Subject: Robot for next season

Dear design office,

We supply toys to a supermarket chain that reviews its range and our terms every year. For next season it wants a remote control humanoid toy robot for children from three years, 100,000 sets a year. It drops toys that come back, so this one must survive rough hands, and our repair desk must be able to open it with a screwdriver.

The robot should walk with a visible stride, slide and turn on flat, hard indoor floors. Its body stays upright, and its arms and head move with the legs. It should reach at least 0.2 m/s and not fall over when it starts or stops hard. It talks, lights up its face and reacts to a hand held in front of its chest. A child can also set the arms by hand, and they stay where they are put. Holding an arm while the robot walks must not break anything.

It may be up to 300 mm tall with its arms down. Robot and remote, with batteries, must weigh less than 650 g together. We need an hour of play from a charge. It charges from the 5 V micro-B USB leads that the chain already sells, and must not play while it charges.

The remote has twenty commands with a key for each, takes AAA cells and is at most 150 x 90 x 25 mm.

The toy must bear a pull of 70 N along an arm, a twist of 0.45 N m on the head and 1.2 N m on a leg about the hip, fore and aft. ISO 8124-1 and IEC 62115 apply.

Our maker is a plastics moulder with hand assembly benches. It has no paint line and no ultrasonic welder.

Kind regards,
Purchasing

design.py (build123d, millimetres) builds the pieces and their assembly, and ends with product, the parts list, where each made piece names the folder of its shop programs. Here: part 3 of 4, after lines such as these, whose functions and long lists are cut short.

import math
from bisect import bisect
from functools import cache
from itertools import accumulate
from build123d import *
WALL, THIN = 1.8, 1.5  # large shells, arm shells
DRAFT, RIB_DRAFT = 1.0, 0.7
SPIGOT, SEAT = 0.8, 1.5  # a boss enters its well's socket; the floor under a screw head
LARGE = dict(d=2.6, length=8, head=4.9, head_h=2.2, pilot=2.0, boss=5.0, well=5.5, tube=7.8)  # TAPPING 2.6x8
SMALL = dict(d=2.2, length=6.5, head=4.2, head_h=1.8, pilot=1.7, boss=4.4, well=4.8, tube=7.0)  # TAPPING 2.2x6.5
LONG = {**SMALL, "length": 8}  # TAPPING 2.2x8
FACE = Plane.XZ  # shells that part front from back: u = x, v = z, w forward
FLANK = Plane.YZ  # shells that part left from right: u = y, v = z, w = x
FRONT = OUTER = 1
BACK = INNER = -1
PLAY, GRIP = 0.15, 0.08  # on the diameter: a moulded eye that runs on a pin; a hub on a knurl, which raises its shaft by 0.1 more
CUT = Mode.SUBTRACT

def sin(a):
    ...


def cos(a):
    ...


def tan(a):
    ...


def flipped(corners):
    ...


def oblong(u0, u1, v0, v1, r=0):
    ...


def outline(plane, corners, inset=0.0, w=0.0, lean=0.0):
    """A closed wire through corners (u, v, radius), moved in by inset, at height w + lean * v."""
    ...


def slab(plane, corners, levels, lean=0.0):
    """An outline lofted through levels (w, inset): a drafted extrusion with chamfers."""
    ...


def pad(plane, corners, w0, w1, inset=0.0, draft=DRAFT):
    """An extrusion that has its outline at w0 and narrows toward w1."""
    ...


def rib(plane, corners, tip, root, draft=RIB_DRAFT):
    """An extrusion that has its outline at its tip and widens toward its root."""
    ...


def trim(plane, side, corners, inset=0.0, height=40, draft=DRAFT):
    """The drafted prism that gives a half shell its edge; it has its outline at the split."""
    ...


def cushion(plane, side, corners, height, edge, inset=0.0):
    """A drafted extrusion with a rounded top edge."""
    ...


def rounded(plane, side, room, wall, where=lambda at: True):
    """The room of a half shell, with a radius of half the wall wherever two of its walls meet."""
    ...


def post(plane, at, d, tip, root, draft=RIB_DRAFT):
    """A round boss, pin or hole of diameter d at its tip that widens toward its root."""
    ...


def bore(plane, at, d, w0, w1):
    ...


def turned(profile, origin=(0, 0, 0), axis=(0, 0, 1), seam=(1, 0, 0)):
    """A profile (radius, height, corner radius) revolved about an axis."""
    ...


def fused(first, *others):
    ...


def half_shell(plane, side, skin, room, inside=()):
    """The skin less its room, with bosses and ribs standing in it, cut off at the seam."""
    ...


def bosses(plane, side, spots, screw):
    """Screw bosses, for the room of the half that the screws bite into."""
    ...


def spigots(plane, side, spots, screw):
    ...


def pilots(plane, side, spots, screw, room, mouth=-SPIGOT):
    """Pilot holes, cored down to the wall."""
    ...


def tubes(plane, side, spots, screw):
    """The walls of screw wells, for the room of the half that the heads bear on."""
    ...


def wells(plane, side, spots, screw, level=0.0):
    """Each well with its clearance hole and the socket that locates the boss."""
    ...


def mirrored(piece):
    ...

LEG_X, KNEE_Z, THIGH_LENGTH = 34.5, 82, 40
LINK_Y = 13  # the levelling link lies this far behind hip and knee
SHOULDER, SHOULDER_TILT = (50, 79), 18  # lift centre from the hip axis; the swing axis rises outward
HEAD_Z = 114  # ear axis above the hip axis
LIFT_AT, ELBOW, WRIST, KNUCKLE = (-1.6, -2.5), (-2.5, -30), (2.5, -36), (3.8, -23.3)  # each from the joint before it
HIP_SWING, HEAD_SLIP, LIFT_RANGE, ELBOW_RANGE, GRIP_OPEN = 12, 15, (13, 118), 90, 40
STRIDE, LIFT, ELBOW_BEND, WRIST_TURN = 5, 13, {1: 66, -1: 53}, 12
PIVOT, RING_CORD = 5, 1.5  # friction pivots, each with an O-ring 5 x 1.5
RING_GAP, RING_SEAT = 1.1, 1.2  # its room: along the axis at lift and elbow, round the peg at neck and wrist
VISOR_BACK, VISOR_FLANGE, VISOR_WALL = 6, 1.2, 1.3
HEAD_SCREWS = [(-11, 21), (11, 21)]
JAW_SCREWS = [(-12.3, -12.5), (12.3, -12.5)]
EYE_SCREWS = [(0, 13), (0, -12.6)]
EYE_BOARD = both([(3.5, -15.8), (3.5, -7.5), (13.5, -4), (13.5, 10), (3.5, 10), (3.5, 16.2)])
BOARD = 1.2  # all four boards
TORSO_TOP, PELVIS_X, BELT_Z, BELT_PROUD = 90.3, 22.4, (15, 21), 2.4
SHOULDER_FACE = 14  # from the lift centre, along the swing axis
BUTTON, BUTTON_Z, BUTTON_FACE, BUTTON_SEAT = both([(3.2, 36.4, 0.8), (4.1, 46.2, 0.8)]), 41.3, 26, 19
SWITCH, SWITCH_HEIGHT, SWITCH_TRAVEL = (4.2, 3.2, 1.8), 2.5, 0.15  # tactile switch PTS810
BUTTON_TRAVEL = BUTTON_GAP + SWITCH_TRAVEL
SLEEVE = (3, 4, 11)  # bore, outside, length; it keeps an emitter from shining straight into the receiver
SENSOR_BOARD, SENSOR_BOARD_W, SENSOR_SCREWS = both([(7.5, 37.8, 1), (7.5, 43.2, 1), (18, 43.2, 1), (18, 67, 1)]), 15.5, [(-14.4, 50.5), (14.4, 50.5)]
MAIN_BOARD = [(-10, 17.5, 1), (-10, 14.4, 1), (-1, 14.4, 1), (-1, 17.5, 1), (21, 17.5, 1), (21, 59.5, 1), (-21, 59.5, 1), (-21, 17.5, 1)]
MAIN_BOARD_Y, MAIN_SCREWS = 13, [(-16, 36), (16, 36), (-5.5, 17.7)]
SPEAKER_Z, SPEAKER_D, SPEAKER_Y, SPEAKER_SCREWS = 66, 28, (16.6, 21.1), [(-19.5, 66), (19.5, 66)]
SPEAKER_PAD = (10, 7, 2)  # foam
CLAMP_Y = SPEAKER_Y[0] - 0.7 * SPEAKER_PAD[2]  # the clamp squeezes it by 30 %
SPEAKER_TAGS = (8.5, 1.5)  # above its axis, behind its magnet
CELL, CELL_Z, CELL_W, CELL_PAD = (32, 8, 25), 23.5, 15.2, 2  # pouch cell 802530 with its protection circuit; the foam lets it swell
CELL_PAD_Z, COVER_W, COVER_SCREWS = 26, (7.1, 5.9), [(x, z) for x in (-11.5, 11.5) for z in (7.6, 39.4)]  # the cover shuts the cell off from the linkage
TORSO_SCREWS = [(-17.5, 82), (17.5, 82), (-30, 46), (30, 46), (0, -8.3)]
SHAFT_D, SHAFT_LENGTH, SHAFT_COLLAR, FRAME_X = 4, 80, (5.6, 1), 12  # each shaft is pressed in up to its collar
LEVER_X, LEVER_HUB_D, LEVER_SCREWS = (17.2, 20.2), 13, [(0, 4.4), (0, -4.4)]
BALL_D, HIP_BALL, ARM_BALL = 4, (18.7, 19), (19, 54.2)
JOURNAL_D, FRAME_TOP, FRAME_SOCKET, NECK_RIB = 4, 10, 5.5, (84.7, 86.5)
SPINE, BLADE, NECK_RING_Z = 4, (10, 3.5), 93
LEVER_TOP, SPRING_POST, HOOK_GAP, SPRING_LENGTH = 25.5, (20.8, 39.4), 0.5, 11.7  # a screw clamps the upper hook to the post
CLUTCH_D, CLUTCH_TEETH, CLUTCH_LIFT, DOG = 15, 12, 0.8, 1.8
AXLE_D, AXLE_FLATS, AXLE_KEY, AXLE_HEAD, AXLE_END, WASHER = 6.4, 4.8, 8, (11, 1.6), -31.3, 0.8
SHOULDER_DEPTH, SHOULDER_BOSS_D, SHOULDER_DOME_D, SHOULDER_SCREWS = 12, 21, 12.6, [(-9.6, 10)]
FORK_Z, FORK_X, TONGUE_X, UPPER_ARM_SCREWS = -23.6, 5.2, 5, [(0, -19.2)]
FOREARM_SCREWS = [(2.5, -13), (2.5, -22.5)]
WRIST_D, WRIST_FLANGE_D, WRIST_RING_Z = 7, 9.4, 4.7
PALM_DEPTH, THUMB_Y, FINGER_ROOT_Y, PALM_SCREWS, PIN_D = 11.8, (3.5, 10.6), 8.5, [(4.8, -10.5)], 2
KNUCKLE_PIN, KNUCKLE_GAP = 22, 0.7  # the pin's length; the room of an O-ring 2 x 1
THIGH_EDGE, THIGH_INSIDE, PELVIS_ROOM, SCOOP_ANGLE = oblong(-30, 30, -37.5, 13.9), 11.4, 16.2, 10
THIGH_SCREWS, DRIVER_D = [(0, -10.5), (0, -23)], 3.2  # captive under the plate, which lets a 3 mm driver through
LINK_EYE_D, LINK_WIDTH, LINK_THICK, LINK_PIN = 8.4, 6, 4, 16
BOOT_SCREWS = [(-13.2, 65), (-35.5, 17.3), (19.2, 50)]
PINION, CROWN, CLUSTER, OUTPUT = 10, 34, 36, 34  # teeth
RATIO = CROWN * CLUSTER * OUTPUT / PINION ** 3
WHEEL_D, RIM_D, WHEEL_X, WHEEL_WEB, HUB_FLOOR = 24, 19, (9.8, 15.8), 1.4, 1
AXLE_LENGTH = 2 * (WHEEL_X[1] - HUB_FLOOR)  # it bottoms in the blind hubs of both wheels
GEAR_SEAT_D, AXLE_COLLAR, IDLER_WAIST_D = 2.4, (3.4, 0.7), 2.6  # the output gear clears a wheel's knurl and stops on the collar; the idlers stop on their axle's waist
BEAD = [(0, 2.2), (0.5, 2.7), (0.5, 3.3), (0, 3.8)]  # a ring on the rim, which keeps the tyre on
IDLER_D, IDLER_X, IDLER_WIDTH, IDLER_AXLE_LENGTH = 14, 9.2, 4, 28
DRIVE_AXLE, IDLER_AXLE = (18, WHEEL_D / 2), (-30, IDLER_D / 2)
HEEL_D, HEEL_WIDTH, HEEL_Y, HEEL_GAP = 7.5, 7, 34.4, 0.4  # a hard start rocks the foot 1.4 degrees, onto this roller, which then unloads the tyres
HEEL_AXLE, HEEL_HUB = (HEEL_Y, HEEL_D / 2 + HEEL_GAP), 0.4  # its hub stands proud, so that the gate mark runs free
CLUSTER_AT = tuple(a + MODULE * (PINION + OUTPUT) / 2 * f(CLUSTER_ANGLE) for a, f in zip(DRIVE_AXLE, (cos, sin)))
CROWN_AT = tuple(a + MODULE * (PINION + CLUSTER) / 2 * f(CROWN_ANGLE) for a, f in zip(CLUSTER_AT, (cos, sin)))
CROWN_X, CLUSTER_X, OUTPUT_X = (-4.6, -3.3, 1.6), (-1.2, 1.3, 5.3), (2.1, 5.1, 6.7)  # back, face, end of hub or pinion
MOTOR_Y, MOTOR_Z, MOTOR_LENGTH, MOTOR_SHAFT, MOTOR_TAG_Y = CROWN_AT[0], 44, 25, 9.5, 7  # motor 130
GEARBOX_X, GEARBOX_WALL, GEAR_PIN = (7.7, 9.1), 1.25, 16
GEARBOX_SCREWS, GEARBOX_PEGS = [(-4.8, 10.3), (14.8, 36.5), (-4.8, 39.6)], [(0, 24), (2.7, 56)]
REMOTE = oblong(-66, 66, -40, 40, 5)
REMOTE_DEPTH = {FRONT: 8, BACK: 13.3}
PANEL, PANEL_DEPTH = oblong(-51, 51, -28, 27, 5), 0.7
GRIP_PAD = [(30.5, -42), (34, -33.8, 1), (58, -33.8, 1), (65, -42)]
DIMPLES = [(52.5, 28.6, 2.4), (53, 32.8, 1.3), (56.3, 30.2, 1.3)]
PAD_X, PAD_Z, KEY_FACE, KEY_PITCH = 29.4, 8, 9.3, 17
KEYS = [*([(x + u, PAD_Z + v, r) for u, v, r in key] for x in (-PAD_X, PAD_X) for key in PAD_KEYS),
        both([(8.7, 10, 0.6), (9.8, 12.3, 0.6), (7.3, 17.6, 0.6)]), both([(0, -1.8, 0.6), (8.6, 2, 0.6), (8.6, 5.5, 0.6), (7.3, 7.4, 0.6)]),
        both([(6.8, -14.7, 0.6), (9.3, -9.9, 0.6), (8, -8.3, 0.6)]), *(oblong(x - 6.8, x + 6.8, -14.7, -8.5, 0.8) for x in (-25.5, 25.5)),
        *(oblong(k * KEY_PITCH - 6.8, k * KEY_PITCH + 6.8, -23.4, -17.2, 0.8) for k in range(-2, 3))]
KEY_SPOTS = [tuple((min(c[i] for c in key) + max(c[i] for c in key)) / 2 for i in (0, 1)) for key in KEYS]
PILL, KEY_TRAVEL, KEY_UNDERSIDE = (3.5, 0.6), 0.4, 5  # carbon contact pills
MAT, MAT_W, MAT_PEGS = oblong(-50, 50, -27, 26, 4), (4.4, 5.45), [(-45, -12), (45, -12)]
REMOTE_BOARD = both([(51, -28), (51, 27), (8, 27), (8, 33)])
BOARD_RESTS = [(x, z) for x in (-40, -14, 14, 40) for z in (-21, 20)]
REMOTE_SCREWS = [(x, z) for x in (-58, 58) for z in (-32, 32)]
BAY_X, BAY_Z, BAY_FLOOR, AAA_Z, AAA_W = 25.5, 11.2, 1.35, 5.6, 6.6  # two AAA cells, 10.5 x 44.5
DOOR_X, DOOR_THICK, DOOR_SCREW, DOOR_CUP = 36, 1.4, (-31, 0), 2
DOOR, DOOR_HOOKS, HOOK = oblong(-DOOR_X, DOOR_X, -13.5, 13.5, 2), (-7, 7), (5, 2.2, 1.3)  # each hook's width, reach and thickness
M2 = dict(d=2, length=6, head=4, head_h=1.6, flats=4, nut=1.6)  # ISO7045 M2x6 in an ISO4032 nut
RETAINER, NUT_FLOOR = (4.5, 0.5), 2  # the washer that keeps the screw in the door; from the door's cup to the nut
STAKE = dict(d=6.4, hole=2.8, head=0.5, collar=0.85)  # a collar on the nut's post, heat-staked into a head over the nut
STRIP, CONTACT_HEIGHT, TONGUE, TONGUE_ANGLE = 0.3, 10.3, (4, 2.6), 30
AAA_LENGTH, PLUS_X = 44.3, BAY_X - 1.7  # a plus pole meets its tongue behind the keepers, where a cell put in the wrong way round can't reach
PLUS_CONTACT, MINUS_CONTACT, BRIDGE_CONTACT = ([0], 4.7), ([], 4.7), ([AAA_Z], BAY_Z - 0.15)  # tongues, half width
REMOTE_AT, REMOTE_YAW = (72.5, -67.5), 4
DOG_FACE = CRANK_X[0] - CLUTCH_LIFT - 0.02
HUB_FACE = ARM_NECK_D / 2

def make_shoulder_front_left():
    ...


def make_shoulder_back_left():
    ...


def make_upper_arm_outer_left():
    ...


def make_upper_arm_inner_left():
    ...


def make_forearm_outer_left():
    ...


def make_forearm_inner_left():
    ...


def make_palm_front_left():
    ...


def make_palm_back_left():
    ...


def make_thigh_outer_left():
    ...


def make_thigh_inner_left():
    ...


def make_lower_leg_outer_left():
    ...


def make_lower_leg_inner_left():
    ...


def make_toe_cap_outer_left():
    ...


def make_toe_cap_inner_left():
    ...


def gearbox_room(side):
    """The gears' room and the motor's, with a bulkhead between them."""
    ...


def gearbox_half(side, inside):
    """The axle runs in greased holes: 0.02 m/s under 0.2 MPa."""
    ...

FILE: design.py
def make_gearbox_case():
    with BuildPart() as part:
        add(gearbox_half(-1, bosses(FLANK, -1, GEARBOX_SCREWS, SMALL)))
        add(spigots(FLANK, -1, GEARBOX_SCREWS, SMALL))
        add(pilots(FLANK, -1, GEARBOX_SCREWS, SMALL, gearbox_room(-1)), mode=CUT)
    return part.part


def make_gearbox_lid():
    with BuildPart() as part:
        add(gearbox_half(1, tubes(FLANK, 1, GEARBOX_SCREWS, SMALL)))
        add(wells(FLANK, 1, GEARBOX_SCREWS, SMALL), mode=CUT)
    return part.part


def wheel_profile(r, width, hub, bead=()):
    """Rim and hub on a web; hub: the corners of its bore, from the open side back to the web."""
    return [(r, 0), *((r + high, z) for high, z in bead), (r, width), (r - 1.2, width), (r - 1.3, WHEEL_WEB), (2.5, WHEEL_WEB), (2.4, width), *hub]


def through_bore(d, width):
    return [(d / 2 + 0.3, width), (d / 2, width - 0.3), (d / 2, 0.3), (d / 2 + 0.3, 0)]


def make_drive_wheel():
    seat, width = (PIN_D - GRIP) / 2, WHEEL_X[1] - WHEEL_X[0]
    blind_bore = [(0, width), (0, width - HUB_FLOOR), (seat, width - HUB_FLOOR), (seat, 0.3), (seat + 0.3, 0)]
    with BuildPart() as part:
        add(turned(wheel_profile(RIM_D / 2, width, blind_bore, BEAD)))
    return part.part


def make_tyre():
    r, width = 0.975 * RIM_D / 2, WHEEL_X[1] - WHEEL_X[0]  # stretched on
    with BuildPart() as part:
        add(turned([(r, 0.2), (WHEEL_D / 2, 0.2, 0.8), (WHEEL_D / 2, width, 0.8), (r, width), *((r + high, z) for high, z in reversed(BEAD))]))
    return part.part


def make_idler():
    with BuildPart() as part:
        add(turned(wheel_profile(IDLER_D / 2, IDLER_WIDTH, through_bore(PIN_D - GRIP, IDLER_WIDTH))))
    return part.part


def make_heel_roller():
    r, middle = HEEL_D / 2, HEEL_WIDTH / 2
    with BuildPart() as part:
        add(turned([(1.8, 0), (1.9, HEEL_HUB), (r - 0.3, HEEL_HUB), (r, middle), (r - 0.3, HEEL_WIDTH - HEEL_HUB), (1.9, HEEL_WIDTH - HEEL_HUB), (1.8, HEEL_WIDTH),
                    *through_bore(PIN_D + PLAY, HEEL_WIDTH)]))
    return part.part


def stepped(d, length, *steps):
    """The profile of a pointed shaft, with thicker steps (diameter, from, to) that adjoin."""
    r, end, point = d / 2, length / 2, d / 10
    middle = [(r, steps[0][1]), *((step / 2, z) for step, *span in steps for z in span), (r, steps[-1][2])]
    return [(0, -end), (r - point, -end), (r, point - end), *middle, (r, end - point), (r - point, end), (0, end)]


AXLE = stepped(PIN_D, AXLE_LENGTH, (GEAR_SEAT_D, *OUTPUT_X[::2]), (AXLE_COLLAR[0], OUTPUT_X[2], OUTPUT_X[2] + AXLE_COLLAR[1]))
IDLER_SHAFT = stepped(PIN_D, IDLER_AXLE_LENGTH, (IDLER_WAIST_D, IDLER_WIDTH - IDLER_X, IDLER_X - IDLER_WIDTH))
CROSS_SHAFT = stepped(SHAFT_D, SHAFT_LENGTH, (SHAFT_COLLAR[0], FRAME_X - SHAFT_COLLAR[1], FRAME_X))


def make_axle():
    return revolved(AXLE)


def make_idler_axle():
    return revolved(IDLER_SHAFT)


def make_cross_shaft():
    return revolved(CROSS_SHAFT)


# ================================================================ remote
@cache
def remote_form(side, inset):
    depth = REMOTE_DEPTH[side]
    whole = cushion(FACE, side, REMOTE, depth, 3, inset)
    if side == FRONT:
        return whole - slab(FACE, PANEL, [(depth - PANEL_DEPTH - inset, -inset), (depth + 1, -inset - 1.5)])
    return whole - pad(FACE, DOOR, -depth - 1, DOOR_THICK + inset * 0.8 - depth, -0.2 - inset)


def beam_notch(side):
    return trim(FACE, side, oblong(-6, 6, 36, 42), height=3.2 if side == FRONT else 1.2)

def make_remote_front():
    depth, room = REMOTE_DEPTH[FRONT], remote_form(FRONT, WALL)
    grips = [cushion(FACE, FRONT, REMOTE, depth, 3, -0.4) & slab(FACE, edge, [(2, -0.6), (depth - 0.1, -0.5), (depth + 0.6, 0.3)]) & trim(FACE, FRONT, REMOTE, 0.6) for edge in (GRIP_PAD, flipped(GRIP_PAD))]
    with BuildPart() as part:
        add(half_shell(FACE, FRONT, fused(remote_form(FRONT, 0), *grips), room, bosses(FACE, FRONT, REMOTE_SCREWS, SMALL)))
        add([*spigots(FACE, FRONT, REMOTE_SCREWS, SMALL), *(bore(FACE, at, 2.4, MAT_W[0] - BOARD - 1, MAT_W[1] + 0.6) for at in MAT_PEGS)])
        add([beam_notch(FRONT), *pilots(FACE, FRONT, REMOTE_SCREWS, SMALL, room), *(pad(FACE, key, 4, 10, -0.25, 0) for key in KEYS),
             *(post(FACE, (s * x, z), d - 0.3, depth - 0.35, depth + 1, 25) for x, z, d in DIMPLES for s in (1, -1))], mode=CUT)
    return part.part


def bay(grow=0.0):
    return rib(FACE, oblong(-BAY_X - grow, BAY_X + grow, -BAY_Z - grow, BAY_Z + grow), grow - BAY_FLOOR, -REMOTE_DEPTH[BACK] - 2)


DOOR_SEAT = REMOTE_DEPTH[BACK] - DOOR_THICK
CUP_FLOOR = DOOR_SEAT - DOOR_CUP
NUT_SEAT, HOOK_FACE = CUP_FLOOR - NUT_FLOOR, REMOTE_DEPTH[BACK] - WALL
NUT_FACE = NUT_SEAT - M2["nut"]
NUT_POST_END = NUT_FACE - 0.4


def cup_socket(grow=0.0):
    """The seat of the door's cup, and under it the room of the retaining washer."""
    return fused(post(FACE, DOOR_SCREW, SMALL["tube"] + 0.3 + 2 * grow, grow - CUP_FLOOR, -REMOTE_DEPTH[BACK] - 2),
                 post(FACE, DOOR_SCREW, RETAINER[0] + 0.6 + 2 * grow, RETAINER[1] + 0.3 + grow - CUP_FLOOR, -CUP_FLOOR - 1))


def hexagon(at, flats):
    return [(at[0] + flats / 2 / cos(30) * cos(a), at[1] + flats / 2 / cos(30) * sin(a)) for a in range(30, 390, 60)]


def hook_windows():
    """Through the door's ledge, and on under the wall."""
    half, reach = HOOK[0] / 2 + 0.3, HOOK[1] + 0.8
    return [pad(FACE, oblong(DOOR_X - 6, DOOR_X + x, z - half, z + half), -8, -w, draft=0) for z in DOOR_HOOKS for x, w in ((reach, HOOK_FACE), (0.1, DOOR_SEAT + 0.1))]


def make_remote_back(staked=True):
    """As moulded, the nut's pocket is open and a collar stands round it."""
    bay_walls = rib(FACE, oblong(-BAY_X - 1.3, BAY_X + 1.3, -BAY_Z - 1.3, BAY_Z + 1.3), 2, -16)
    nut_post = post(FACE, DOOR_SCREW, SMALL["tube"] + 2.6, -NUT_POST_END, -16)
    room = remote_form(BACK, WALL).cut(bay_walls, nut_post)
    room = rounded(FACE, BACK, room, THIN, lambda at: at.Y > CUP_FLOOR and abs(at.X) < DOOR_X + 1 and abs(at.Z) < BAY_Z + 3)  # their feet on the door's ledge
    nut_seat = [pad(FACE, hexagon(DOOR_SCREW, M2["flats"] - 0.04), -NUT_FACE if staked else -3, -NUT_SEAT, draft=0),
                bore(FACE, DOOR_SCREW, STAKE["hole"], -3, -NUT_SEAT), bore(FACE, DOOR_SCREW, M2["d"] + 0.4, -3, -12)]
    keepers = [rib(FACE, oblong(s * (BAY_X - 2.2), s * (BAY_X - 1.1), a, b), 1.5 - DOOR_SEAT, 0.5 - BAY_FLOOR) for s in (1, -1) for a, b in ((-BAY_Z - 0.6, -9.9), (-1.3, 1.3), (9.9, BAY_Z + 0.6))]
    tails = [pad(FACE, oblong(s * (BAY_X - 1), s * (BAY_X - 0.02), z - 1.3, z + 1.3), 1, -3, draft=0) for s, z in ((1, AAA_Z), (1, -AAA_Z), (-1, 0))]
    with BuildPart() as part:
        add(half_shell(FACE, BACK, remote_form(BACK, 0), room, tubes(FACE, BACK, REMOTE_SCREWS, SMALL)))
        add([post(FACE, at, 3, MAT_W[0] - BOARD, WALL - 0.5 - REMOTE_DEPTH[BACK]) for at in BOARD_RESTS])
        add(post(FACE, DOOR_SCREW, STAKE["d"], STAKE["head" if staked else "collar"] - NUT_POST_END, -NUT_FACE))
        add([beam_notch(BACK), bay(), cup_socket(), *nut_seat, *hook_windows(), *wells(FACE, BACK, REMOTE_SCREWS, SMALL)], mode=CUT)
        add(keepers)
        add(tails, mode=CUT)
    return part.part


def door_cup(grow=0.0):
    return post(FACE, DOOR_SCREW, SMALL["well"] + 2 * grow, grow - CUP_FLOOR - DOOR_THICK, -REMOTE_DEPTH[BACK] - 1)


def make_battery_door():
    """Two hooks at one end, a captive screw at the other."""
    width, reach, thick = HOOK
    top, low = HOOK_FACE - 0.1, HOOK_FACE - 0.1 - thick
    hook = [(DOOR_X - 2.5, DOOR_SEAT + 0.2), (DOOR_X - 2.4, low), (DOOR_X + reach - 0.1, low), (DOOR_X + reach, top - 0.4), (DOOR_X + reach - 0.8, top), (DOOR_X, top), (DOOR_X, DOOR_SEAT), (DOOR_X - 0.2, DOOR_SEAT + 0.2)]
    with BuildPart() as part:
        add(pad(FACE, DOOR, -DOOR_SEAT, -REMOTE_DEPTH[BACK]))
        add([pad(Plane.XY, hook, z - width / 2, z + width / 2, draft=0) for z in DOOR_HOOKS])
        add(post(FACE, DOOR_SCREW, SMALL["tube"], -CUP_FLOOR, -DOOR_SEAT - 0.5))
        add([door_cup(), bore(FACE, DOOR_SCREW, M2["d"] + 0.4, -8, -14)], mode=CUT)
    return part.part


def pills():
    return [bore(FACE, at, PILL[0], MAT_W[0] + KEY_TRAVEL, MAT_W[0] + KEY_TRAVEL + PILL[1]) for at in KEY_SPOTS]


def make_key_mat():
    """Twenty keys on thin skirts; the carbon pill that is cured into each closes a comb on the board."""
    low, high = MAT_W
    with BuildPart() as part:
        add(pad(FACE, MAT, low, high, draft=0))
        add([pad(FACE, key, low - 1, KEY_UNDERSIDE, -0.6, 0) for key in KEYS], mode=CUT)
        add([slab(FACE, key, [(high - 0.2, 0), (KEY_FACE - 0.4, 0.1), (KEY_FACE, 0.4)]) for key in KEYS])
        add([*pills(), *(bore(FACE, at, 2.5, 0, 8) for at in MAT_PEGS)], mode=CUT)
    return part.part


TONGUE_ROOT, TONGUE_GAP, BEND_R, TAIL = 7.8, 0.6, 0.8, (2, 3.5)


def contact(places, half):
    """A plate in the x-y plane with a tongue, bent toward +z, for a plus pole. Its tail is twisted under the bay's floor; drawn flat."""
    width, length = TONGUE
    allowance = math.radians(TONGUE_ANGLE) * (BEND_R + 0.43 * STRIP)
    around = lambda r, a: (TONGUE_ROOT - r * sin(a), STRIP + BEND_R - r * cos(a))
    tip = lambda r: (around(r, TONGUE_ANGLE)[0] - length * cos(TONGUE_ANGLE), around(r, TONGUE_ANGLE)[1] + length * sin(TONGUE_ANGLE))
    with BuildPart() as part:
        with BuildSketch():
            add(Face(outline(Plane.XY, oblong(-half, half, 0, CONTACT_HEIGHT, 0.5))))
            Rectangle(*TAIL, align=(Align.CENTER, Align.MAX))
            for x in places:
                with Locations((x, TONGUE_ROOT)):
                    Rectangle(width + 2 * TONGUE_GAP, allowance + length + TONGUE_GAP, align=(Align.CENTER, Align.MAX), mode=CUT)
        extrude(amount=STRIP)
        for x in places:
            with BuildSketch(FLANK.offset(x - width / 2)):
                with BuildLine():
                    for r in (BEND_R, BEND_R + STRIP):
                        ThreePointArc(around(r, 0), around(r, TONGUE_ANGLE / 2), around(r, TONGUE_ANGLE))
                    Polyline(around(BEND_R, TONGUE_ANGLE), tip(BEND_R), tip(BEND_R + STRIP), around(BEND_R + STRIP, TONGUE_ANGLE))
                    Line(around(BEND_R, 0), around(BEND_R + STRIP, 0))
                make_face()
            extrude(amount=width)
    return part.part


def make_plus_contact():
    return contact(*PLUS_CONTACT)


def make_minus_contact():
    return contact(*MINUS_CONTACT)


def make_bridge_contact():
    return contact(*BRIDGE_CONTACT)


# ================================================================ boards, springs and bought parts
def board(corners, holes, d):
    with BuildPart() as part:
        with BuildSketch():
            add(Face(outline(Plane.XY, corners)))
            with Locations(*holes):
                Circle(d / 2, mode=CUT)
        extrude(amount=BOARD, dir=(0, 0, 1))
    return part.part


BOARD_HOLE = 2.5


def make_main_board():
    return board(MAIN_BOARD, MAIN_SCREWS, BOARD_HOLE)


def make_sensor_board():
    return board(SENSOR_BOARD, SENSOR_SCREWS, BOARD_HOLE)


def make_eye_board():
    return board(EYE_BOARD, EYE_SCREWS, BOARD_HOLE)


def make_remote_board():
    return board(REMOTE_BOARD, MAT_PEGS, BOARD_HOLE)


CLUTCH_SPRING = dict(wire=0.8, outer=8.8, active_coils=3, free_length=11.6, fitted_length=round(DOG_FACE - DOG - AXLE_END, 2))
# The centring spring pulls 3.8 to 5.1 N and returns 10, 25 and 70 mN m at 2, 5 and 12 degrees; the body's weight spreads the legs with 3, 8 and 20, and the tyres give 75.
# It closes the stride while the wheels roll; at rest the gears' friction, about 28 mN m, may leave up to 7 degrees.
CENTRING_SPRING = dict(wire=0.5, outer=4.5, active_coils=10, free_length=7, fitted_length=SPRING_LENGTH)  # lengths of its coils; drawn without its hooks of 2.4
CELL_SPRING = dict(wire=0.35, outer=4, active_coils=4, free_length=8.5, fitted_length=round(BAY_X - STRIP + PLUS_X - AAA_LENGTH, 2))  # 2.1 to 3 N on cells of 43.3 to 44.5


def coil(spring):
    with BuildPart() as part:
        with BuildSketch():
            Circle(spring["outer"] / 2)
            Circle(spring["outer"] / 2 - spring["wire"], mode=CUT)
        extrude(amount=spring["fitted_length"])
    return part.part


def make_clutch_spring():
    return coil(CLUTCH_SPRING)


def make_centring_spring():
    return coil(CENTRING_SPRING)


def make_cell_spring():
    return coil(CELL_SPRING)


def revolved(profile):
    with BuildPart() as part:
        add(turned(profile))
    return part.part


def pan_screw(screw, point=0.8):
    r, head, high, length = screw["d"] / 2, screw["head"] / 2, screw["head_h"], screw["length"]
    with BuildPart() as part:
        add(turned([(0, -length), ((1 - point) * r, -length), (r, 2 * point * r - length), (r, 0), (head, 0), (head, 0.55 * high), (0.67 * head, high), (0, high)]))
        with BuildSketch(Plane.XY.offset(high)):  # cross recess
            Rectangle(head * 1.1, 0.5)
            Rectangle(0.5, head * 1.1)
        extrude(amount=-0.6 * high, mode=CUT)
    return part.part


def make_body_screw():
    return pan_screw(LARGE)


def make_small_screw():
    return pan_screw(SMALL)


def make_long_screw():
    return pan_screw(LONG)


def make_door_screw():
    return pan_screw(M2, 0.15)


def make_door_nut():
    with BuildPart() as part:
        with BuildSketch():
            RegularPolygon(M2["flats"] / 2, 6, major_radius=False)
            Circle(M2["d"] / 2, mode=CUT)
        extrude(amount=M2["nut"])
    return part.part


def make_retaining_washer():
    return revolved(oblong(M2["d"] / 2, RETAINER[0] / 2, 0, RETAINER[1]))  # its bore as the thread has spread it


def make_contact_pill():
    return revolved(oblong(0, PILL[0] / 2, 0, PILL[1]))


def o_ring(inside, cord):
    with BuildPart() as part:
        Torus((inside + cord) / 2, cord / 2)
    return part.part


def make_friction_ring():
    return o_ring(PIVOT, RING_CORD)


def make_knuckle_ring():
    return o_ring(PIN_D, 1)


def dowel(d, length):
    r, edge = d / 2, d / 10
    return revolved([(0, 0), (r - edge, 0), (r, edge), (r, length - edge), (r - edge, length), (0, length)])


def make_gear_pin():
    return dowel(PIN_D, GEAR_PIN)


def make_heel_pin():
    return dowel(PIN_D, GEAR_PIN)


def make_knuckle_pin():
    return dowel(PIN_D, KNUCKLE_PIN)


def make_link_pin():
    return dowel(SHAFT_D, LINK_PIN)


def make_clutch_washer():
    return revolved(oblong(1.6, 4.5, 0, WASHER))  # DIN 9021 M3


def make_motor():
    """Size 130: the shaft leaves the front face at z = 0."""
    with BuildPart() as part:
        with BuildSketch():
            Circle(10)
            Rectangle(15, 20, mode=Mode.INTERSECT)
        extrude(amount=-MOTOR_LENGTH)
        fillet(part.faces().filter_by(Plane.XY).edges(), 0.5)  # the drawn edge of the can, and that of its end cap
        add([bore(Plane.XY, (0, 0), 6, 0, 1.6), bore(Plane.XY, (0, 0), 10, -MOTOR_LENGTH, -MOTOR_LENGTH - 2)])
        with Locations(*((0, s * MOTOR_TAG_Y, -MOTOR_LENGTH) for s in (1, -1))):
            Box(2, 0.4, 3.5, align=(Align.CENTER, Align.CENTER, Align.MAX))  # tags
        add(bore(Plane.XY, (0, 0), PIN_D + 0.04, 2, 1 - MOTOR_LENGTH), mode=CUT)
    return part.part


def make_motor_shaft():
    return revolved(oblong(0, PIN_D / 2, 1.05 - MOTOR_LENGTH, MOTOR_SHAFT))


def make_motor_capacitor():
    with BuildPart() as part:
        Cylinder(2, 1.6)
        add(bore(FACE, (0, 0), 0.5, 0.2 - MOTOR_TAG_Y, MOTOR_TAG_Y - 0.2))  # leads
    return part.part


def make_speaker():
    r, deep = SPEAKER_D / 2, SPEAKER_Y[1] - SPEAKER_Y[0]
    with BuildPart() as part:
        add(turned([(0, 0), (6.5, 0), (6.5, 1.8), (r - 2, 2.6), (r, 2.6), (r, deep), (r - 1.5, deep), (4, deep - 1.2), (0, deep - 0.8)]))
        with Locations((SPEAKER_TAGS[0], 0, SPEAKER_TAGS[1])):
            Box(3, 9, 1.2, align=(Align.CENTER, Align.CENTER, Align.MIN))  # terminal strip
    return part.part


def make_speaker_pad():
    with BuildPart() as part:
        Box(*SPEAKER_PAD)
    return part.part


def make_emitter_sleeve():
    return revolved(oblong(SLEEVE[0] / 2, SLEEVE[1] / 2, 0, SLEEVE[2]))


def make_lithium_cell():
    with BuildPart() as part:
        Box(*CELL)
        fillet(part.edges().filter_by(Axis.X), 1.5)
    return part.part


def make_cell_pad():
    with BuildPart() as part:
        Box(16, CELL_PAD, 16)
    return part.part


def make_aaa_cell():
    return revolved([(0, 0), (4.75, 0), (5.15, 0.5), (5.15, 42.6), (4.75, 43.1), (1.85, 43.1), (1.85, AAA_LENGTH), (0, AAA_LENGTH)])


def make_wake_switch():
    with BuildPart() as part:
        Box(*SWITCH, align=(Align.CENTER, Align.CENTER, Align.MIN))
        add(bore(Plane.XY, (0, 0), 2.3, 0.3, 3), mode=CUT)
    return part.part


def make_wake_switch_plunger():
    return revolved(oblong(0, 1.1, 0.3 + SWITCH_TRAVEL, SWITCH_HEIGHT))


# ================================================================ the right limbs
def make_shoulder_front_right():
    return mirrored(make_shoulder_front_left())


def make_shoulder_back_right():
    return mirrored(make_shoulder_back_left())


def make_upper_arm_outer_right():
    return mirrored(make_upper_arm_outer_left())


def make_upper_arm_inner_right():
    return mirrored(make_upper_arm_inner_left())


def make_forearm_outer_right():
    return mirrored(make_forearm_outer_left())


def make_forearm_inner_right():
    return mirrored(make_forearm_inner_left())


def make_palm_front_right():
    return mirrored(make_palm_front_left())


def make_palm_back_right():
    return mirrored(make_palm_back_left())


def make_thigh_outer_right():
    return mirrored(make_thigh_outer_left())


def make_thigh_inner_right():
    return mirrored(make_thigh_inner_left())


def make_toe_cap_outer_right():
    return mirrored(make_toe_cap_outer_left())


def make_toe_cap_inner_right():
    return mirrored(make_toe_cap_inner_left())


def make_lower_leg_outer_right():
    return mirrored(make_lower_leg_outer_left())


def make_lower_leg_inner_right():
    return mirrored(make_lower_leg_inner_left())


LEFT, RIGHT = 1, -1
SIDES = {LEFT: "left", RIGHT: "right"}


def rocker_angle(stride):
    """The rocker's turn when the left thigh stands so many degrees forward."""
    return math.degrees(math.asin(HIP_BALL[1] * tan(stride) / HIP_BALL[0]))


def swing_angle(stride):
    """How far the left arm swings back then."""
    turn = rocker_angle(stride)
    below = (ARM_BALL[0] * cos(turn) - SHOULDER[0]) * sin(SHOULDER_TILT) - (ARM_BALL[1] - SHOULDER[1]) * cos(SHOULDER_TILT)
    return math.degrees(math.atan(ARM_BALL[0] * sin(turn) / below))


TORSO = Pos(0, 0, KNEE_Z + THIGH_LENGTH * cos(STRIDE))
ROCKER, HEAD = TORSO * Rot(0, 0, rocker_angle(STRIDE)), TORSO * Pos(0, 0, HEAD_Z)
ABOUT = {LEFT: Rot(0, 0, 0), RIGHT: Rot(0, 0, 180)}  # turns a piece that serves both sides
HIP = {s: TORSO * Rot(-s * STRIDE, 0, 0) for s in SIDES}
THIGH = {s: HIP[s] * Pos(s * LEG_X, 0, 0) for s in SIDES}
LINK = {s: TORSO * Pos(s * LEG_X, LINK_Y, 0) * Rot(-s * STRIDE, 0, 0) for s in SIDES}
FOOT = {s: Pos(s * LEG_X, -s * THIGH_LENGTH * sin(STRIDE), 0) for s in SIDES}
MOTOR = {s: FOOT[s] * Pos(0, MOTOR_Y, MOTOR_Z) * Rot(0, 180, 0) for s in SIDES}
SWING = {s: TORSO * Pos(s * SHOULDER[0], 0, SHOULDER[1]) * Rot(0, -s * SHOULDER_TILT, 0) * Rot(s * swing_angle(STRIDE), 0, 0) for s in SIDES}
CLUTCH = {s: SWING[s] * ABOUT[s] for s in SIDES}
UPPER_ARM = {s: SWING[s] * Pos(s * LIFT_AT[0], 0, LIFT_AT[1]) * Rot(0, s * (SHOULDER_TILT - LIFT), 0) for s in SIDES}
FOREARM = {s: UPPER_ARM[s] * Pos(0, *ELBOW) * Rot(-ELBOW_BEND[s], 0, 0) for s in SIDES}
HAND = {s: FOREARM[s] * Pos(0, *WRIST) * Rot(0, 0, s * WRIST_TURN) for s in SIDES}
REMOTE_RISE = REMOTE[2][1] * cos(DRAFT)
HANDSET = Pos(*REMOTE_AT, REMOTE_RISE) * Rot(0, 0, REMOTE_YAW) * Rot(-DRAFT, 0, 0)


def point(frame, x=0.0, y=0.0, z=0.0):
    return [round(c, 4) for c in (frame * Pos(x, y, z)).position]


def way(frame, x, y, z):
    return [round(c, 6) for c in ((frame * Pos(x, y, z)).position - frame.position).normalized()]


def upright(frame, plane, at, w, side=1, s=LEFT):
    """A place at (u, v, w) of a plane whose z points to that side; s mirrors it to the right limb."""
    p, z = plane.from_local_coords((*at, w)), plane.z_dir * side
    return frame * Plane((s * p.X, p.Y, p.Z), (0, 0, 1), (s * z.X, z.Y, z.Z)).location


def sunk(frame, plane, side, spots, s=LEFT, level=0.0):
    """Screws at the floors of their wells."""
    return [upright(frame, plane, at, side * (level + SPIGOT + SEAT), side, s) for at in spots]


def flat_on(frame, w):
    """A board whose underside lies at w in front of a frame's seam."""
    return frame * FACE.offset(w).location


def contact_place(end, z):
    """A contact with its back on an end wall of the cell bay."""
    return HANDSET * Plane((end * BAY_X, BAY_FLOOR + 0.1, z), (0, 0, end), (-end, 0, 0)).location


BODY_SCREWS = {"torso": sunk(TORSO, FACE, BACK, TORSO_SCREWS),
               **{f"{n} thigh": sunk(THIGH[s], FLANK, OUTER, THIGH_SCREWS, s) for s, n in SIDES.items()},
               **{f"{n} foot": sunk(FOOT[s], FLANK, INNER, BOOT_SCREWS, s) for s, n in SIDES.items()}}
SMALL_SCREWS = {"head": sunk(HEAD, FACE, BACK, HEAD_SCREWS + JAW_SCREWS),
                "sensor board": [upright(TORSO, FACE, at, SENSOR_BOARD_W - BOARD, BACK) for at in SENSOR_SCREWS],
                "main board": [upright(TORSO, FACE, at, BOARD - MAIN_BOARD_Y) for at in MAIN_SCREWS],
                "speaker": [upright(TORSO, FACE, at, WALL - CLAMP_Y) for at in SPEAKER_SCREWS],
                "spring": [upright(TORSO, FACE, SPRING_POST, -HOOK_GAP / 2, BACK)],
                "remote": sunk(HANDSET, FACE, BACK, REMOTE_SCREWS),
                "cell cover": [upright(TORSO, FACE, at, COVER_W[1], BACK) for at in COVER_SCREWS]}
for s, n in SIDES.items():
    SMALL_SCREWS |= {f"{n} gearbox": sunk(FOOT[s], FLANK, 1, GEARBOX_SCREWS),
                     f"{n} lever": [upright(THIGH[s], FLANK, at, WALL - THIGH_INSIDE, OUTER, s) for at in LEVER_SCREWS],
                     f"{n} clutch": [upright(CLUTCH[s], FLANK, (0, 0), AXLE_END - WASHER, -1)],
                     f"{n} shoulder": sunk(SWING[s], FACE, BACK, SHOULDER_SCREWS, s) + sunk(SWING[s], FACE, BACK, [LIFT_AT], s, HUB_FACE),
                     f"{n} upper arm": sunk(UPPER_ARM[s], FLANK, INNER, UPPER_ARM_SCREWS, s) + sunk(UPPER_ARM[s], FLANK, INNER, [ELBOW], s, TONGUE_X),
                     f"{n} forearm": sunk(FOREARM[s], FLANK, INNER, FOREARM_SCREWS, s),
                     f"{n} hand": sunk(HAND[s], FACE, BACK, PALM_SCREWS, s)}
LONG_SCREWS = {"eye board": [upright(HEAD, FACE, at, VISOR_BACK - BOARD, BACK) for at in EYE_SCREWS]}
FRICTION_RINGS = {"neck": [HEAD * Pos(0, 0, NECK_RING_Z - HEAD_Z)]}
for s, n in SIDES.items():
    FRICTION_RINGS |= {f"{n} lift": [upright(SWING[s], FACE, LIFT_AT, HUB_FACE + RING_GAP / 2, 1, s)],
                       f"{n} elbow": [upright(UPPER_ARM[s], FLANK, ELBOW, TONGUE_X + RING_GAP / 2, OUTER, s)],
                       f"{n} wrist": [HAND[s] * Pos(0, 0, WRIST_RING_Z)]}
CELL_SPRINGS = [upright(HANDSET, FLANK, (AAA_W, s * AAA_Z), s * (STRIP - BAY_X), s) for s in (1, -1)]  # on the bridge, on the minus contact
WHEELS = [upright(FOOT[s], FLANK, DRIVE_AXLE, k * WHEEL_X[0], k) for s in SIDES for k in (1, -1)]


def every(groups):
    return [place for places in groups.values() for place in places]


def named(piece, groups):
    """The names of the copies in each group."""
    firsts = accumulate((len(places) for places in groups.values()), initial=1)
    return {key: [f"{piece}-{first + k}" for k in range(len(places))] for (key, places), first in zip(groups.items(), firsts)}


SPRING_FOOT = Vector(point(HIP[LEFT], sum(LEVER_X) / 2, 0, LEVER_TOP + 0.2))
SPRING_PLACE = Plane(SPRING_FOOT, z_dir=Vector(point(TORSO, SPRING_POST[0], 0, SPRING_POST[1])) - SPRING_FOOT).location

# ================================================================ pieces
WHITE, TEAL, BLACK = "#f4f2f5 plastic", "#35c4aa plastic", "#0c0c0d plastic"
ACETAL = "acetal (POM)"
MOTOR_NAME = "brushed DC motor size 130 with knurled shaft, 3 to 4.5 V; at 3.7 V 9000 rpm at 0.35 mN m, 7500 rpm at 0.7 mN m, stall 2.4 mN m at 0.9 A"
SWITCH_NAME = "tactile switch PTS810, 4.2 x 3.2 x 2.5 SMD, 16 V 50 mA, with return dome"


def made(material, finish, *names, **more):
    return {name: {"folder": name.lower().replace(" ", "_"), "material": material, "finish": finish, **more} for name in names}


def paired(*names):
    return [f"{name} {n}" for name in names for n in SIDES.values()]


PIECES = {
    **made("ABS", WHITE, "Torso front", "Torso back", "Head front", "Head back", "Speaker clamp", "Cell cover", "Hip frame", "Sole", "Gearbox case", "Gearbox lid", "Remote front", "Battery door",
           *paired("Upper arm outer", "Upper arm inner", "Forearm outer", "Forearm inner", "Thigh outer", "Thigh inner", "Lower leg outer", "Lower leg inner")),
    **made("ABS", WHITE, "Remote back", set=True),
    **made("ABS", TEAL, "Finger block", "Thigh plate", *paired("Rib trim", "Shoulder front", "Shoulder back", "Palm front", "Palm back")),
    **made("ABS", BLACK, "Ear disc", *paired("Toe cap outer", "Toe cap inner")),
    **made("ABS", "#5f7789 plastic", "Chest button"),
    **made("PC", "#17141a plastic", "Visor", "Sensor window"),  # smoked; it passes the lamps' light and infrared
    **made(ACETAL, "#ece8dc plastic", "Stride lever", "Rocker", "Levelling link", "Shoulder crank", "Clutch dog", "Motor pinion", "Crown gear", "Cluster gear", "Output gear",
           "Drive wheel", "Idler", "Heel roller"),
    **made("PA6-GF30", "#ece8dc plastic", "Shoulder axle"),  # it takes a child's whole pull on the arm, and turns in the acetal crank
    **made("TPE", "black rubber", "Tyre"),
    **made("silicone", "#fbfbfb plastic", "Key mat"),
    **made("cold-heading steel C10C", "nickel", "Axle", "Idler axle"),
    **made("bolt steel 23MnB4", "nickel", "Cross shaft"),  # hardened and tempered
    **made("stainless steel 304", "stainless steel", "Clutch spring", "Centring spring"),
    **made("spring steel", "nickel", "Cell spring"),
    **made("phosphor bronze", "nickel", "Plus contact", "Minus contact", "Bridge contact"),
    **made("FR4", "green plastic", "Main board", "Sensor board", "Eye board", "Remote board"),
    "Motor": {"bought": MOTOR_NAME, "finish": "zinc steel", "material": "steel", "grams": 16},
    "Motor shaft": {"bought": MOTOR_NAME, "finish": "steel", "material": "steel", "grams": 0.8},
    "Motor capacitor": {"bought": "ceramic disc capacitor 100 nF 50 V", "finish": "#c8823c plastic", "grams": 0.2},
    "Speaker": {"bought": "speaker 28 mm, 8 ohm 1 W", "finish": "zinc steel", "grams": 5},
    "Speaker pad": {"bought": "self-adhesive foam pad 10 x 7 x 2", "finish": "black rubber", "material": "foam", "grams": 0.02},
    "Emitter sleeve": {"bought": "black silicone sleeve 3 x 4 x 11", "finish": "black rubber", "material": "silicone", "grams": 0.07},
    "Lithium cell": {"bought": "lithium polymer cell 802530, 3.7 V 600 mAh, with protection circuit and thermistor", "finish": "aluminium", "grams": 13},  # the thermistor works the cell's own cut-off
    "Cell pad": {"bought": "double-sided foam tape 16 x 16 x 2", "finish": "black rubber", "material": "foam", "grams": 0.1},
    "Wake switch": {"bought": SWITCH_NAME, "finish": "zinc steel", "grams": 0.1},
    "Wake switch plunger": {"bought": SWITCH_NAME, "finish": "brass", "grams": 0.02},
    "Clutch washer": {"bought": "large washer DIN 9021 M3", "finish": "zinc steel", "material": "steel", "grams": 0.35},
    "Contact pill": {"bought": "conductive carbon pill 3.5 x 0.6 for key mats, under 100 ohm", "finish": "black rubber", "material": "silicone", "grams": 0.007},
    "Door screw": {"bought": "ISO7045 M2x6"},
    "Door nut": {"bought": "ISO4032 M2"},
    "Retaining washer": {"bought": "nylon retaining washer for captive screws M2, 1.7 x 4.5 x 0.5", "finish": "#ece8dc plastic", "material": "PA6", "grams": 0.01},
    "AAA cell": {"bought": "CELL AAA"},
    "Gear pin": {"bought": f"ISO2338 {PIN_D}x{GEAR_PIN}"},
    "Heel pin": {"bought": f"ISO2338 {PIN_D}x{GEAR_PIN}"},
    "Knuckle pin": {"bought": f"ISO2338 {PIN_D}x{KNUCKLE_PIN}"},
    "Link pin": {"bought": f"ISO2338 {SHAFT_D}x{LINK_PIN}"},
    "Friction ring": {"bought": f"ORING {PIVOT}x{RING_CORD}"},
    "Knuckle ring": {"bought": f"ORING {PIN_D}x1"},
    "Body screw": {"bought": "TAPPING 2.6x8"},
    "Small screw": {"bought": "TAPPING 2.2x6.5"},
    "Long screw": {"bought": "TAPPING 2.2x8"},
}

# ================================================================ bodies, joints and order of assembly
BIG, TINY, RING = named("Body screw", BODY_SCREWS), named("Small screw", SMALL_SCREWS), named("Friction ring", FRICTION_RINGS)
EYE_FIXINGS = named("Long screw", LONG_SCREWS)["eye board"]
PILLS = [f"Contact pill-{k}" for k, _ in enumerate(KEYS, 1)]
X, Y, Z = [1, 0, 0], [0, 1, 0], [0, 0, 1]


def put(copies, direction=None, travel=40):
    return {"put": [copies] if isinstance(copies, str) else copies, **({"from": direction, "travel": travel} if direction else {})}


def group(name, *steps):
    return {"group": name, "steps": list(steps)}


def hinge(name, on, moves, at, axis, span=None, **more):
    return {"name": name, "type": "hinge", "on": on, "moves": moves, "at": at, "axis": axis, **({"range": [round(v, 2) for v in span]} if span else {}), **more}


def either_way(limit, pose):
    return [-limit - pose, limit - pose]


def fork(ball_body, fork_body, ball, centre):
    """A ball of the rocker in a fork: both turn about one centre, so the ball keeps its distance from it."""
    out = (Vector(ball) - Vector(centre)).normalized()
    across = Vector(0, 0, 1).cross(out).normalized()
    return {"between": [fork_body, ball_body], "type": "slot", "at": ball, "axis": list(out), "along": list(out.cross(across))}


BODIES = {"torso": ["Torso front-1"], "rocker": ["Rocker-1", *RING["neck"]], "button": ["Chest button-1"], "plunger": ["Wake switch plunger-1"],
          "head": ["Head front-1", "Head back-1", "Visor-1", "Eye board-1", "Ear disc-1", "Ear disc-2", *TINY["head"], *EYE_FIXINGS]}
JOINS = [["Rib trim left-1", "Torso front-1", "glue"], ["Rib trim right-1", "Torso front-1", "glue"], ["Cell pad-1", "Torso front-1", "glue"], ["Lithium cell-1", "Cell pad-1", "glue"],
         ["Wake switch-1", "Sensor board-1", "solder"], ["Cross shaft-1", "Hip frame-1", "press"], ["Cross shaft-2", "Hip frame-1", "press"],
         ["Speaker pad-1", "Speaker clamp-1", "glue"], ["Cell spring-1", "Bridge contact-1", "solder"], ["Cell spring-2", "Minus contact-1", "solder"],
         ["Remote back-1", "Door nut-1", "stake"], *([pill, "Key mat-1", "overmould"] for pill in PILLS)]
JOINTS = [hinge("neck", "torso", "rocker", point(TORSO, 0, 0, NECK_RIB[0]), Z, either_way(rocker_angle(HIP_SWING), rocker_angle(STRIDE))),
          hinge("head slip", "rocker", "head", point(TORSO, 0, 0, NECK_RING_Z), Z, either_way(HEAD_SLIP, -rocker_angle(STRIDE)), holds_by=[*RING["neck"], "Head front-1"]),
          {"name": "chest button", "type": "slide", "on": "torso", "moves": "button", "at": point(TORSO, 0, -BUTTON_SEAT, BUTTON_Z), "axis": Y, "range": [0, BUTTON_TRAVEL], "holds_by": "hand"},
          {"name": "wake switch", "type": "slide", "on": "torso", "moves": "plunger", "at": point(TORSO, 0, -SENSOR_BOARD_W - SWITCH[2], BUTTON_Z), "axis": Y, "range": [0, SWITCH_TRAVEL]}]
FOLLOWERS = [{"joint": "wake switch", "between": ["Wake switch plunger-1", "Chest button-1"], "toward": -1}]
LOOPS, COUPLES, DRIVES, TOOLS, ROLLERS, LIMB_GROUPS, LEG_STEPS = [], [], [], [], [], [], []
SPRINGS = [{"copy": "Centring spring-1", "from": ["left thigh", point(SPRING_PLACE)], "to": ["torso", point(SPRING_PLACE, z=SPRING_LENGTH)]},
           *({"copy": f"Cell spring-{k}", "from": ["torso", point(place)], "to": ["torso", point(place, z=CELL_SPRING["fitted_length"])]} for k, place in enumerate(CELL_SPRINGS, 1))]

for k, (s, n) in enumerate(SIDES.items(), 1):
    one = lambda piece: f"{piece}-{k}"
    own = lambda piece: f"{piece} {n}-1"
    two = lambda piece: [f"{piece}-{2 * k - 1}", f"{piece}-{2 * k}"]
    out, inward = [s, 0, 0], [-s, 0, 0]
    drive_axle, idler_axle, toes = one("Axle"), one("Idler axle"), [own("Toe cap outer"), own("Toe cap inner")]
    BODIES |= {
        f"{n} thigh": [own("Thigh outer"), own("Thigh inner"), one("Thigh plate"), one("Stride lever"), *BIG[f"{n} thigh"], *TINY[f"{n} lever"]],
        f"{n} link": [one("Levelling link")],
        f"{n} foot": [own("Lower leg outer"), own("Lower leg inner"), *toes, *map(one, ("Sole", "Gearbox case", "Gearbox lid", "Motor", "Motor capacitor", "Link pin", "Heel pin")),
                      *two("Gear pin"), *BIG[f"{n} foot"], *TINY[f"{n} gearbox"]],
        f"{n} wheels": [drive_axle, one("Output gear"), *two("Drive wheel"), *two("Tyre")],
        f"{n} idlers": [idler_axle, *two("Idler")], f"{n} heel": [one("Heel roller")],
        f"{n} cluster": [one("Cluster gear")], f"{n} crown": [one("Crown gear")], f"{n} rotor": [one("Motor shaft"), one("Motor pinion")],
        f"{n} crank": [one("Shoulder crank")], f"{n} dog": [one("Clutch dog")],
        f"{n} shoulder": [own("Shoulder front"), own("Shoulder back"), *map(one, ("Shoulder axle", "Clutch washer", "Clutch spring")), *RING[f"{n} lift"], *TINY[f"{n} shoulder"], *TINY[f"{n} clutch"]],
        f"{n} upper arm": [own("Upper arm outer"), own("Upper arm inner"), *RING[f"{n} elbow"], *TINY[f"{n} upper arm"]],
        f"{n} forearm": [own("Forearm outer"), own("Forearm inner"), *RING[f"{n} wrist"], *TINY[f"{n} forearm"]],
        f"{n} hand": [own("Palm front"), own("Palm back"), one("Knuckle pin"), one("Knuckle ring"), *TINY[f"{n} hand"]],
        f"{n} fingers": [one("Finger block")]}
    JOINS += [[one("Thigh plate"), own("Thigh outer"), "glue"], [toes[0], own("Lower leg outer"), "glue"], [toes[1], own("Lower leg inner"), "glue"],
              [one("Motor capacitor"), one("Motor"), "solder"], [one("Motor pinion"), one("Motor shaft"), "press"], [one("Output gear"), drive_axle, "press"],
              *([w, drive_axle, "press"] for w in two("Drive wheel")), *([t, w, "press"] for t, w in zip(two("Tyre"), two("Drive wheel"))), *([w, idler_axle, "press"] for w in two("Idler"))]
    stride, swing_axis = either_way(HIP_SWING, -s * STRIDE), way(SWING[s], 1, 0, 0)
    JOINTS += [
        hinge(f"{n} hip", "torso", f"{n} thigh", point(TORSO, s * PELVIS_X), X, stride),  # the driven foot pushes it against the centring spring
        hinge(f"{n} knee", f"{n} thigh", f"{n} foot", point(FOOT[s], z=KNEE_Z), [-1, 0, 0], stride),
        hinge(f"{n} link", f"{n} foot", f"{n} link", point(FOOT[s], 0, LINK_Y, KNEE_Z), X, stride),
        hinge(f"{n} wheels", f"{n} foot", f"{n} wheels", point(FOOT[s], 0, *DRIVE_AXLE), X),
        hinge(f"{n} idlers", f"{n} foot", f"{n} idlers", point(FOOT[s], 0, *IDLER_AXLE), X),
        hinge(f"{n} heel", f"{n} foot", f"{n} heel", point(FOOT[s], 0, *HEEL_AXLE), X),
        hinge(f"{n} cluster", f"{n} foot", f"{n} cluster", point(FOOT[s], 0, *CLUSTER_AT), X),
        hinge(f"{n} crown", f"{n} foot", f"{n} crown", point(FOOT[s], 0, *CROWN_AT), X),
        hinge(f"{n} rotor", f"{n} foot", f"{n} rotor", point(MOTOR[s]), Z),
        hinge(f"{n} swing", "torso", f"{n} crank", point(CLUTCH[s], -SHOULDER_FACE - 2), swing_axis, either_way(swing_angle(HIP_SWING), s * swing_angle(STRIDE))),
        hinge(f"{n} clutch", f"{n} crank", f"{n} shoulder", point(CLUTCH[s], -SHOULDER_FACE - 2), swing_axis, holds_by=[one("Clutch dog"), one("Shoulder crank")], after={f"{n} lift": 20}),  # it slips either way
        {"name": f"{n} dog", "type": "slide", "on": f"{n} shoulder", "moves": f"{n} dog", "at": point(CLUTCH[s], DOG_FACE), "axis": way(CLUTCH[s], -1, 0, 0), "range": [0, CLUTCH_LIFT + 0.1]},
        hinge(f"{n} lift", f"{n} shoulder", f"{n} upper arm", point(UPPER_ARM[s]), way(SWING[s], 0, -s, 0), [a - LIFT for a in LIFT_RANGE], holds_by=[*RING[f"{n} lift"], own("Upper arm outer")]),
        hinge(f"{n} elbow", f"{n} upper arm", f"{n} forearm", point(FOREARM[s]), way(FOREARM[s], -1, 0, 0), [-ELBOW_BEND[s], ELBOW_RANGE - ELBOW_BEND[s]], holds_by=[*RING[f"{n} elbow"], own("Forearm outer")]),
        hinge(f"{n} wrist", f"{n} forearm", f"{n} hand", point(HAND[s]), way(HAND[s], 0, 0, s), holds_by=[*RING[f"{n} wrist"], own("Palm front")]),
        hinge(f"{n} grip", f"{n} hand", f"{n} fingers", point(HAND[s], s * KNUCKLE[0], 0, KNUCKLE[1]), way(HAND[s], 0, -s, 0), [0, GRIP_OPEN], holds_by=[one("Knuckle ring"), one("Finger block")])]
    LOOPS += [{"between": ["torso", f"{n} link"], "at": point(LINK[s]), "axis": X},
              fork("rocker", f"{n} thigh", point(ROCKER, s * HIP_BALL[0], 0, HIP_BALL[1]), point(TORSO)),
              fork("rocker", f"{n} crank", point(ROCKER, s * ARM_BALL[0], 0, ARM_BALL[1]), point(TORSO, z=SHOULDER[1] - SHOULDER[0] * tan(SHOULDER_TILT)))]
    COUPLES += [{"follows": f"{n} cluster", "drive": f"{n} wheels", "ratio": -OUTPUT / PINION, "between": [one("Cluster gear"), one("Output gear")]},
                {"follows": f"{n} crown", "drive": f"{n} cluster", "ratio": -CLUSTER / PINION, "between": [one("Crown gear"), one("Cluster gear")]},
                {"follows": f"{n} rotor", "drive": f"{n} crown", "ratio": CROWN / PINION, "between": [one("Motor pinion"), one("Crown gear")]}]
    FOLLOWERS.append({"joint": f"{n} dog", "between": [one("Clutch dog"), one("Shoulder crank")], "toward": -1})
    SPRINGS.append({"copy": one("Clutch spring"), "from": [f"{n} shoulder", point(CLUTCH[s], AXLE_END)], "to": [f"{n} dog", point(CLUTCH[s], DOG_FACE - DOG)]})
    # 0.7 mN m running and, behind its fuse, 2.1 stalled, through 41.6 : 1 at 70 %; the tyres slip at about 11 mN m, where 9000 rpm give 216 rpm and 0.27 m/s
    DRIVES.append({"joint": f"{n} wheels", "by": [one("Motor"), one("Motor shaft")], "rated": 0.02, "peak": 0.06, "speed": round(9000 * 6 / RATIO), "brake": False})
    TOOLS.append({"on": own("Palm front"), "at": point(HAND[s], -s * 6, 0, -17), "payload_kg": 0.01})
    ROLLERS += [[f"{n} wheels", two("Tyre")[0]], [f"{n} idlers", two("Idler")[0]]]
    palm_back, arm_in, shoulder_back, clutch_in = way(HAND[s], 0, 1, 0), way(UPPER_ARM[s], -s, 0, 0), way(SWING[s], 0, 1, 0), way(CLUTCH[s], -1, 0, 0)
    LIMB_GROUPS += [
        group(f"{n} hand", put(own("Palm front")), *(put(c, palm_back, 30) for c in (one("Knuckle pin"), one("Knuckle ring"), one("Finger block"), own("Palm back"), TINY[f"{n} hand"])),
              put(RING[f"{n} wrist"], way(HAND[s], 0, 0, 1), 10)),
        group(f"{n} forearm", put(own("Forearm outer")), *(put(c, arm_in, 30) for c in (f"@{n} hand", own("Forearm inner"), TINY[f"{n} forearm"]))),
        group(f"{n} upper arm", put(own("Upper arm outer")), *(put(c, arm_in, 30) for c in (RING[f"{n} elbow"], f"@{n} forearm", own("Upper arm inner"), TINY[f"{n} upper arm"]))),
        group(f"{n} arm", put(own("Shoulder front")), *(put(c, shoulder_back, 30) for c in (RING[f"{n} lift"], f"@{n} upper arm", one("Shoulder axle"), own("Shoulder back"), TINY[f"{n} shoulder"])),
              *(put(c, clutch_in, 30) for c in (one("Shoulder crank"), one("Clutch dog"), one("Clutch spring"), one("Clutch washer"), TINY[f"{n} clutch"]))),
    ]
    wheels, tyres, idlers = two("Drive wheel"), two("Tyre"), two("Idler")
    LIMB_GROUPS += [
        group(f"{n} motor", put([one("Motor"), one("Motor shaft")]), put(one("Motor pinion"), [0, 0, -1], 10), put(one("Motor capacitor"), Z, 10)),
        group(f"{n} axle", put(drive_axle), put(one("Output gear"), [-1, 0, 0], 25)),
        group(f"{n} gearbox", put(one("Gearbox case")), *(put(c, X, 35) for c in (two("Gear pin"), one("Crown gear"), one("Cluster gear"), f"@{n} axle", f"@{n} motor", one("Gearbox lid"), TINY[f"{n} gearbox"])),
              put(wheels[0], X, 10), put(tyres[0], X, 10), put(wheels[1], [-1, 0, 0], 10), put(tyres[1], [-1, 0, 0], 10), put(one("Sole"), [0, 0, -1], 10)),
        group(f"{n} idlers", put(idler_axle), put(idlers[0], X, 15), put(idlers[1], [-1, 0, 0], 15)),
        group(f"{n} lower leg", put(own("Lower leg outer")), *(put(c, inward, 45) for c in (f"@{n} gearbox", f"@{n} idlers")), put(one("Heel roller"), [0, 0, -1], 15),
              *(put(c, inward, 45) for c in ([one("Link pin"), one("Heel pin")], one("Levelling link"), own("Lower leg inner"), BIG[f"{n} foot"], toes[1])), put(toes[0], out, 35)),
    ]
    LEG_STEPS += [put(c, out, 60) for c in (own("Thigh inner"), TINY[f"{n} lever"], f"@{n} lower leg", own("Thigh outer"), BIG[f"{n} thigh"], one("Thigh plate"))]
FORWARD, REMOTE_BACK = [0, -1, 0], way(HANDSET, 0, 1, 0)
SERVICE_GAP = 50  # the leads reach their sockets with the back this far off its seat
DOOR_IN = {"put": ["Battery door-1"], "turn": {"at": point(HANDSET, DOOR_X + 0.2, HOOK_FACE), "axis": way(HANDSET, 0, 0, -1), "angle": 4},
           "path": [[2.6 * c for c in way(HANDSET, -1, 0, 0)], [25 * c for c in REMOTE_BACK]]}
ORDER = [
    *LIMB_GROUPS,
    group("face", put("Head front-1"), *(put(c, Y) for c in ("Visor-1", "Eye board-1", EYE_FIXINGS, ["Ear disc-1", "Ear disc-2"]))),
    group("sensor board", put("Sensor board-1"), put(["Wake switch-1", "Wake switch plunger-1"], FORWARD, 10)),
    group("chest", put("Torso front-1"), put(["Rib trim left-1", "Rib trim right-1"], FORWARD, 25), put(["Sensor window-1", "Chest button-1"], Y), put(["Emitter sleeve-1", "Emitter sleeve-2"], Y),
          *(put(c, Y) for c in ("@sensor board", TINY["sensor board"], "Cell pad-1", "Lithium cell-1", "Cell cover-1", TINY["cell cover"]))),
    group("clamp", put("Speaker clamp-1"), put("Speaker pad-1", Y, 10)),
    group("back", put("Torso back-1"), *(put(c, FORWARD) for c in ("Speaker-1", "@clamp", TINY["speaker"], "Main board-1", TINY["main board"]))),
    # The figure is built in a nest, which holds the hip frame until the legs are on, and shins, forearms and helmet until the torso is shut. Each unit comes alone, and the shells come to them.
    put("Hip frame-1"), put(["Cross shaft-1", "Cross shaft-2"], X, 55), put("Rocker-1", Z, 20), put("Stride lever-1", X, 30), put("Stride lever-2", [-1, 0, 0], 30), *LEG_STEPS,
    put(RING["neck"], Z, 10), put("@face", FORWARD), put("Head back-1", Y), put(TINY["head"], Y), *(put(f"@{n} arm", way(CLUTCH[s], 1, 0, 0), 15) for s, n in SIDES.items()),
    put("@chest", FORWARD, 60), put("Centring spring-1", Y), put(TINY["spring"], Y),
    put("@back", Y, SERVICE_GAP), put(BIG["torso"], Y),  # the leads are plugged first, the cell's last, and fold into their loops
    group("bridge", put("Bridge contact-1"), put("Cell spring-1", way(HANDSET, 1, 0, 0), 10)),
    group("minus pole", put("Minus contact-1"), put("Cell spring-2", way(HANDSET, -1, 0, 0), 10)),
    group("cell bay", put("Remote back-1"), put("Door nut-1", way(HANDSET, 0, -1, 0), 25),  # the nut is heat-staked in
          *(put(c, REMOTE_BACK, 25) for c in ("@bridge", "@minus pole", "Plus contact-1"))),  # its lead is soldered to the tails now, and plugged as the remote closes
    group("keys", put("Key mat-1"), put(PILLS, REMOTE_BACK, 5)),  # they leave the press as one
    group("remote", put("Remote front-1"), *(put(c, REMOTE_BACK, 25) for c in ("@keys", "Remote board-1", "@cell bay", TINY["remote"], ["AAA cell-1", "AAA cell-2"], "Retaining washer-1")),
          DOOR_IN, put("Door screw-1", REMOTE_BACK, 25)),  # the screw picks up its washer, and stays in the door from then on
    put("@remote", FORWARD),
]


STEP = [HIP_SWING + STRIDE - 0.5, STRIDE - HIP_SWING + 0.5]
GESTURE = {"left lift": 80, "left elbow": -50, "left wrist": 90, "left grip": GRIP_OPEN, "right lift": 20, "right clutch": -60, "right elbow": 35, "right wrist": -90, "right grip": GRIP_OPEN, "head slip": 12}
SHOW = [{"light": True, "move": {"chest button": BUTTON_TRAVEL}, "seconds": 0.3}, {"move": {"chest button": 0, "roll": -120}, "seconds": 1},
        *({"move": {"roll": roll, "left hip": hip}, "seconds": 0.6} for roll, hip in ((-90, STEP[0]), (-60, STEP[1]), (-30, STEP[0]), (0, 0))),
        {"move": GESTURE, "seconds": 1.3}, {"move": dict.fromkeys(GESTURE, 0), "seconds": 1.1}]

# ================================================================ wiring
WIRE, CELL_WIRE = 0.8, 1.1  # 28 and 24 AWG; a lead ends at its socket's mouth, and the plug is not drawn
COLOURS = ("red", "black", "yellow", "green", "blue", "white")  # from pin 1 on
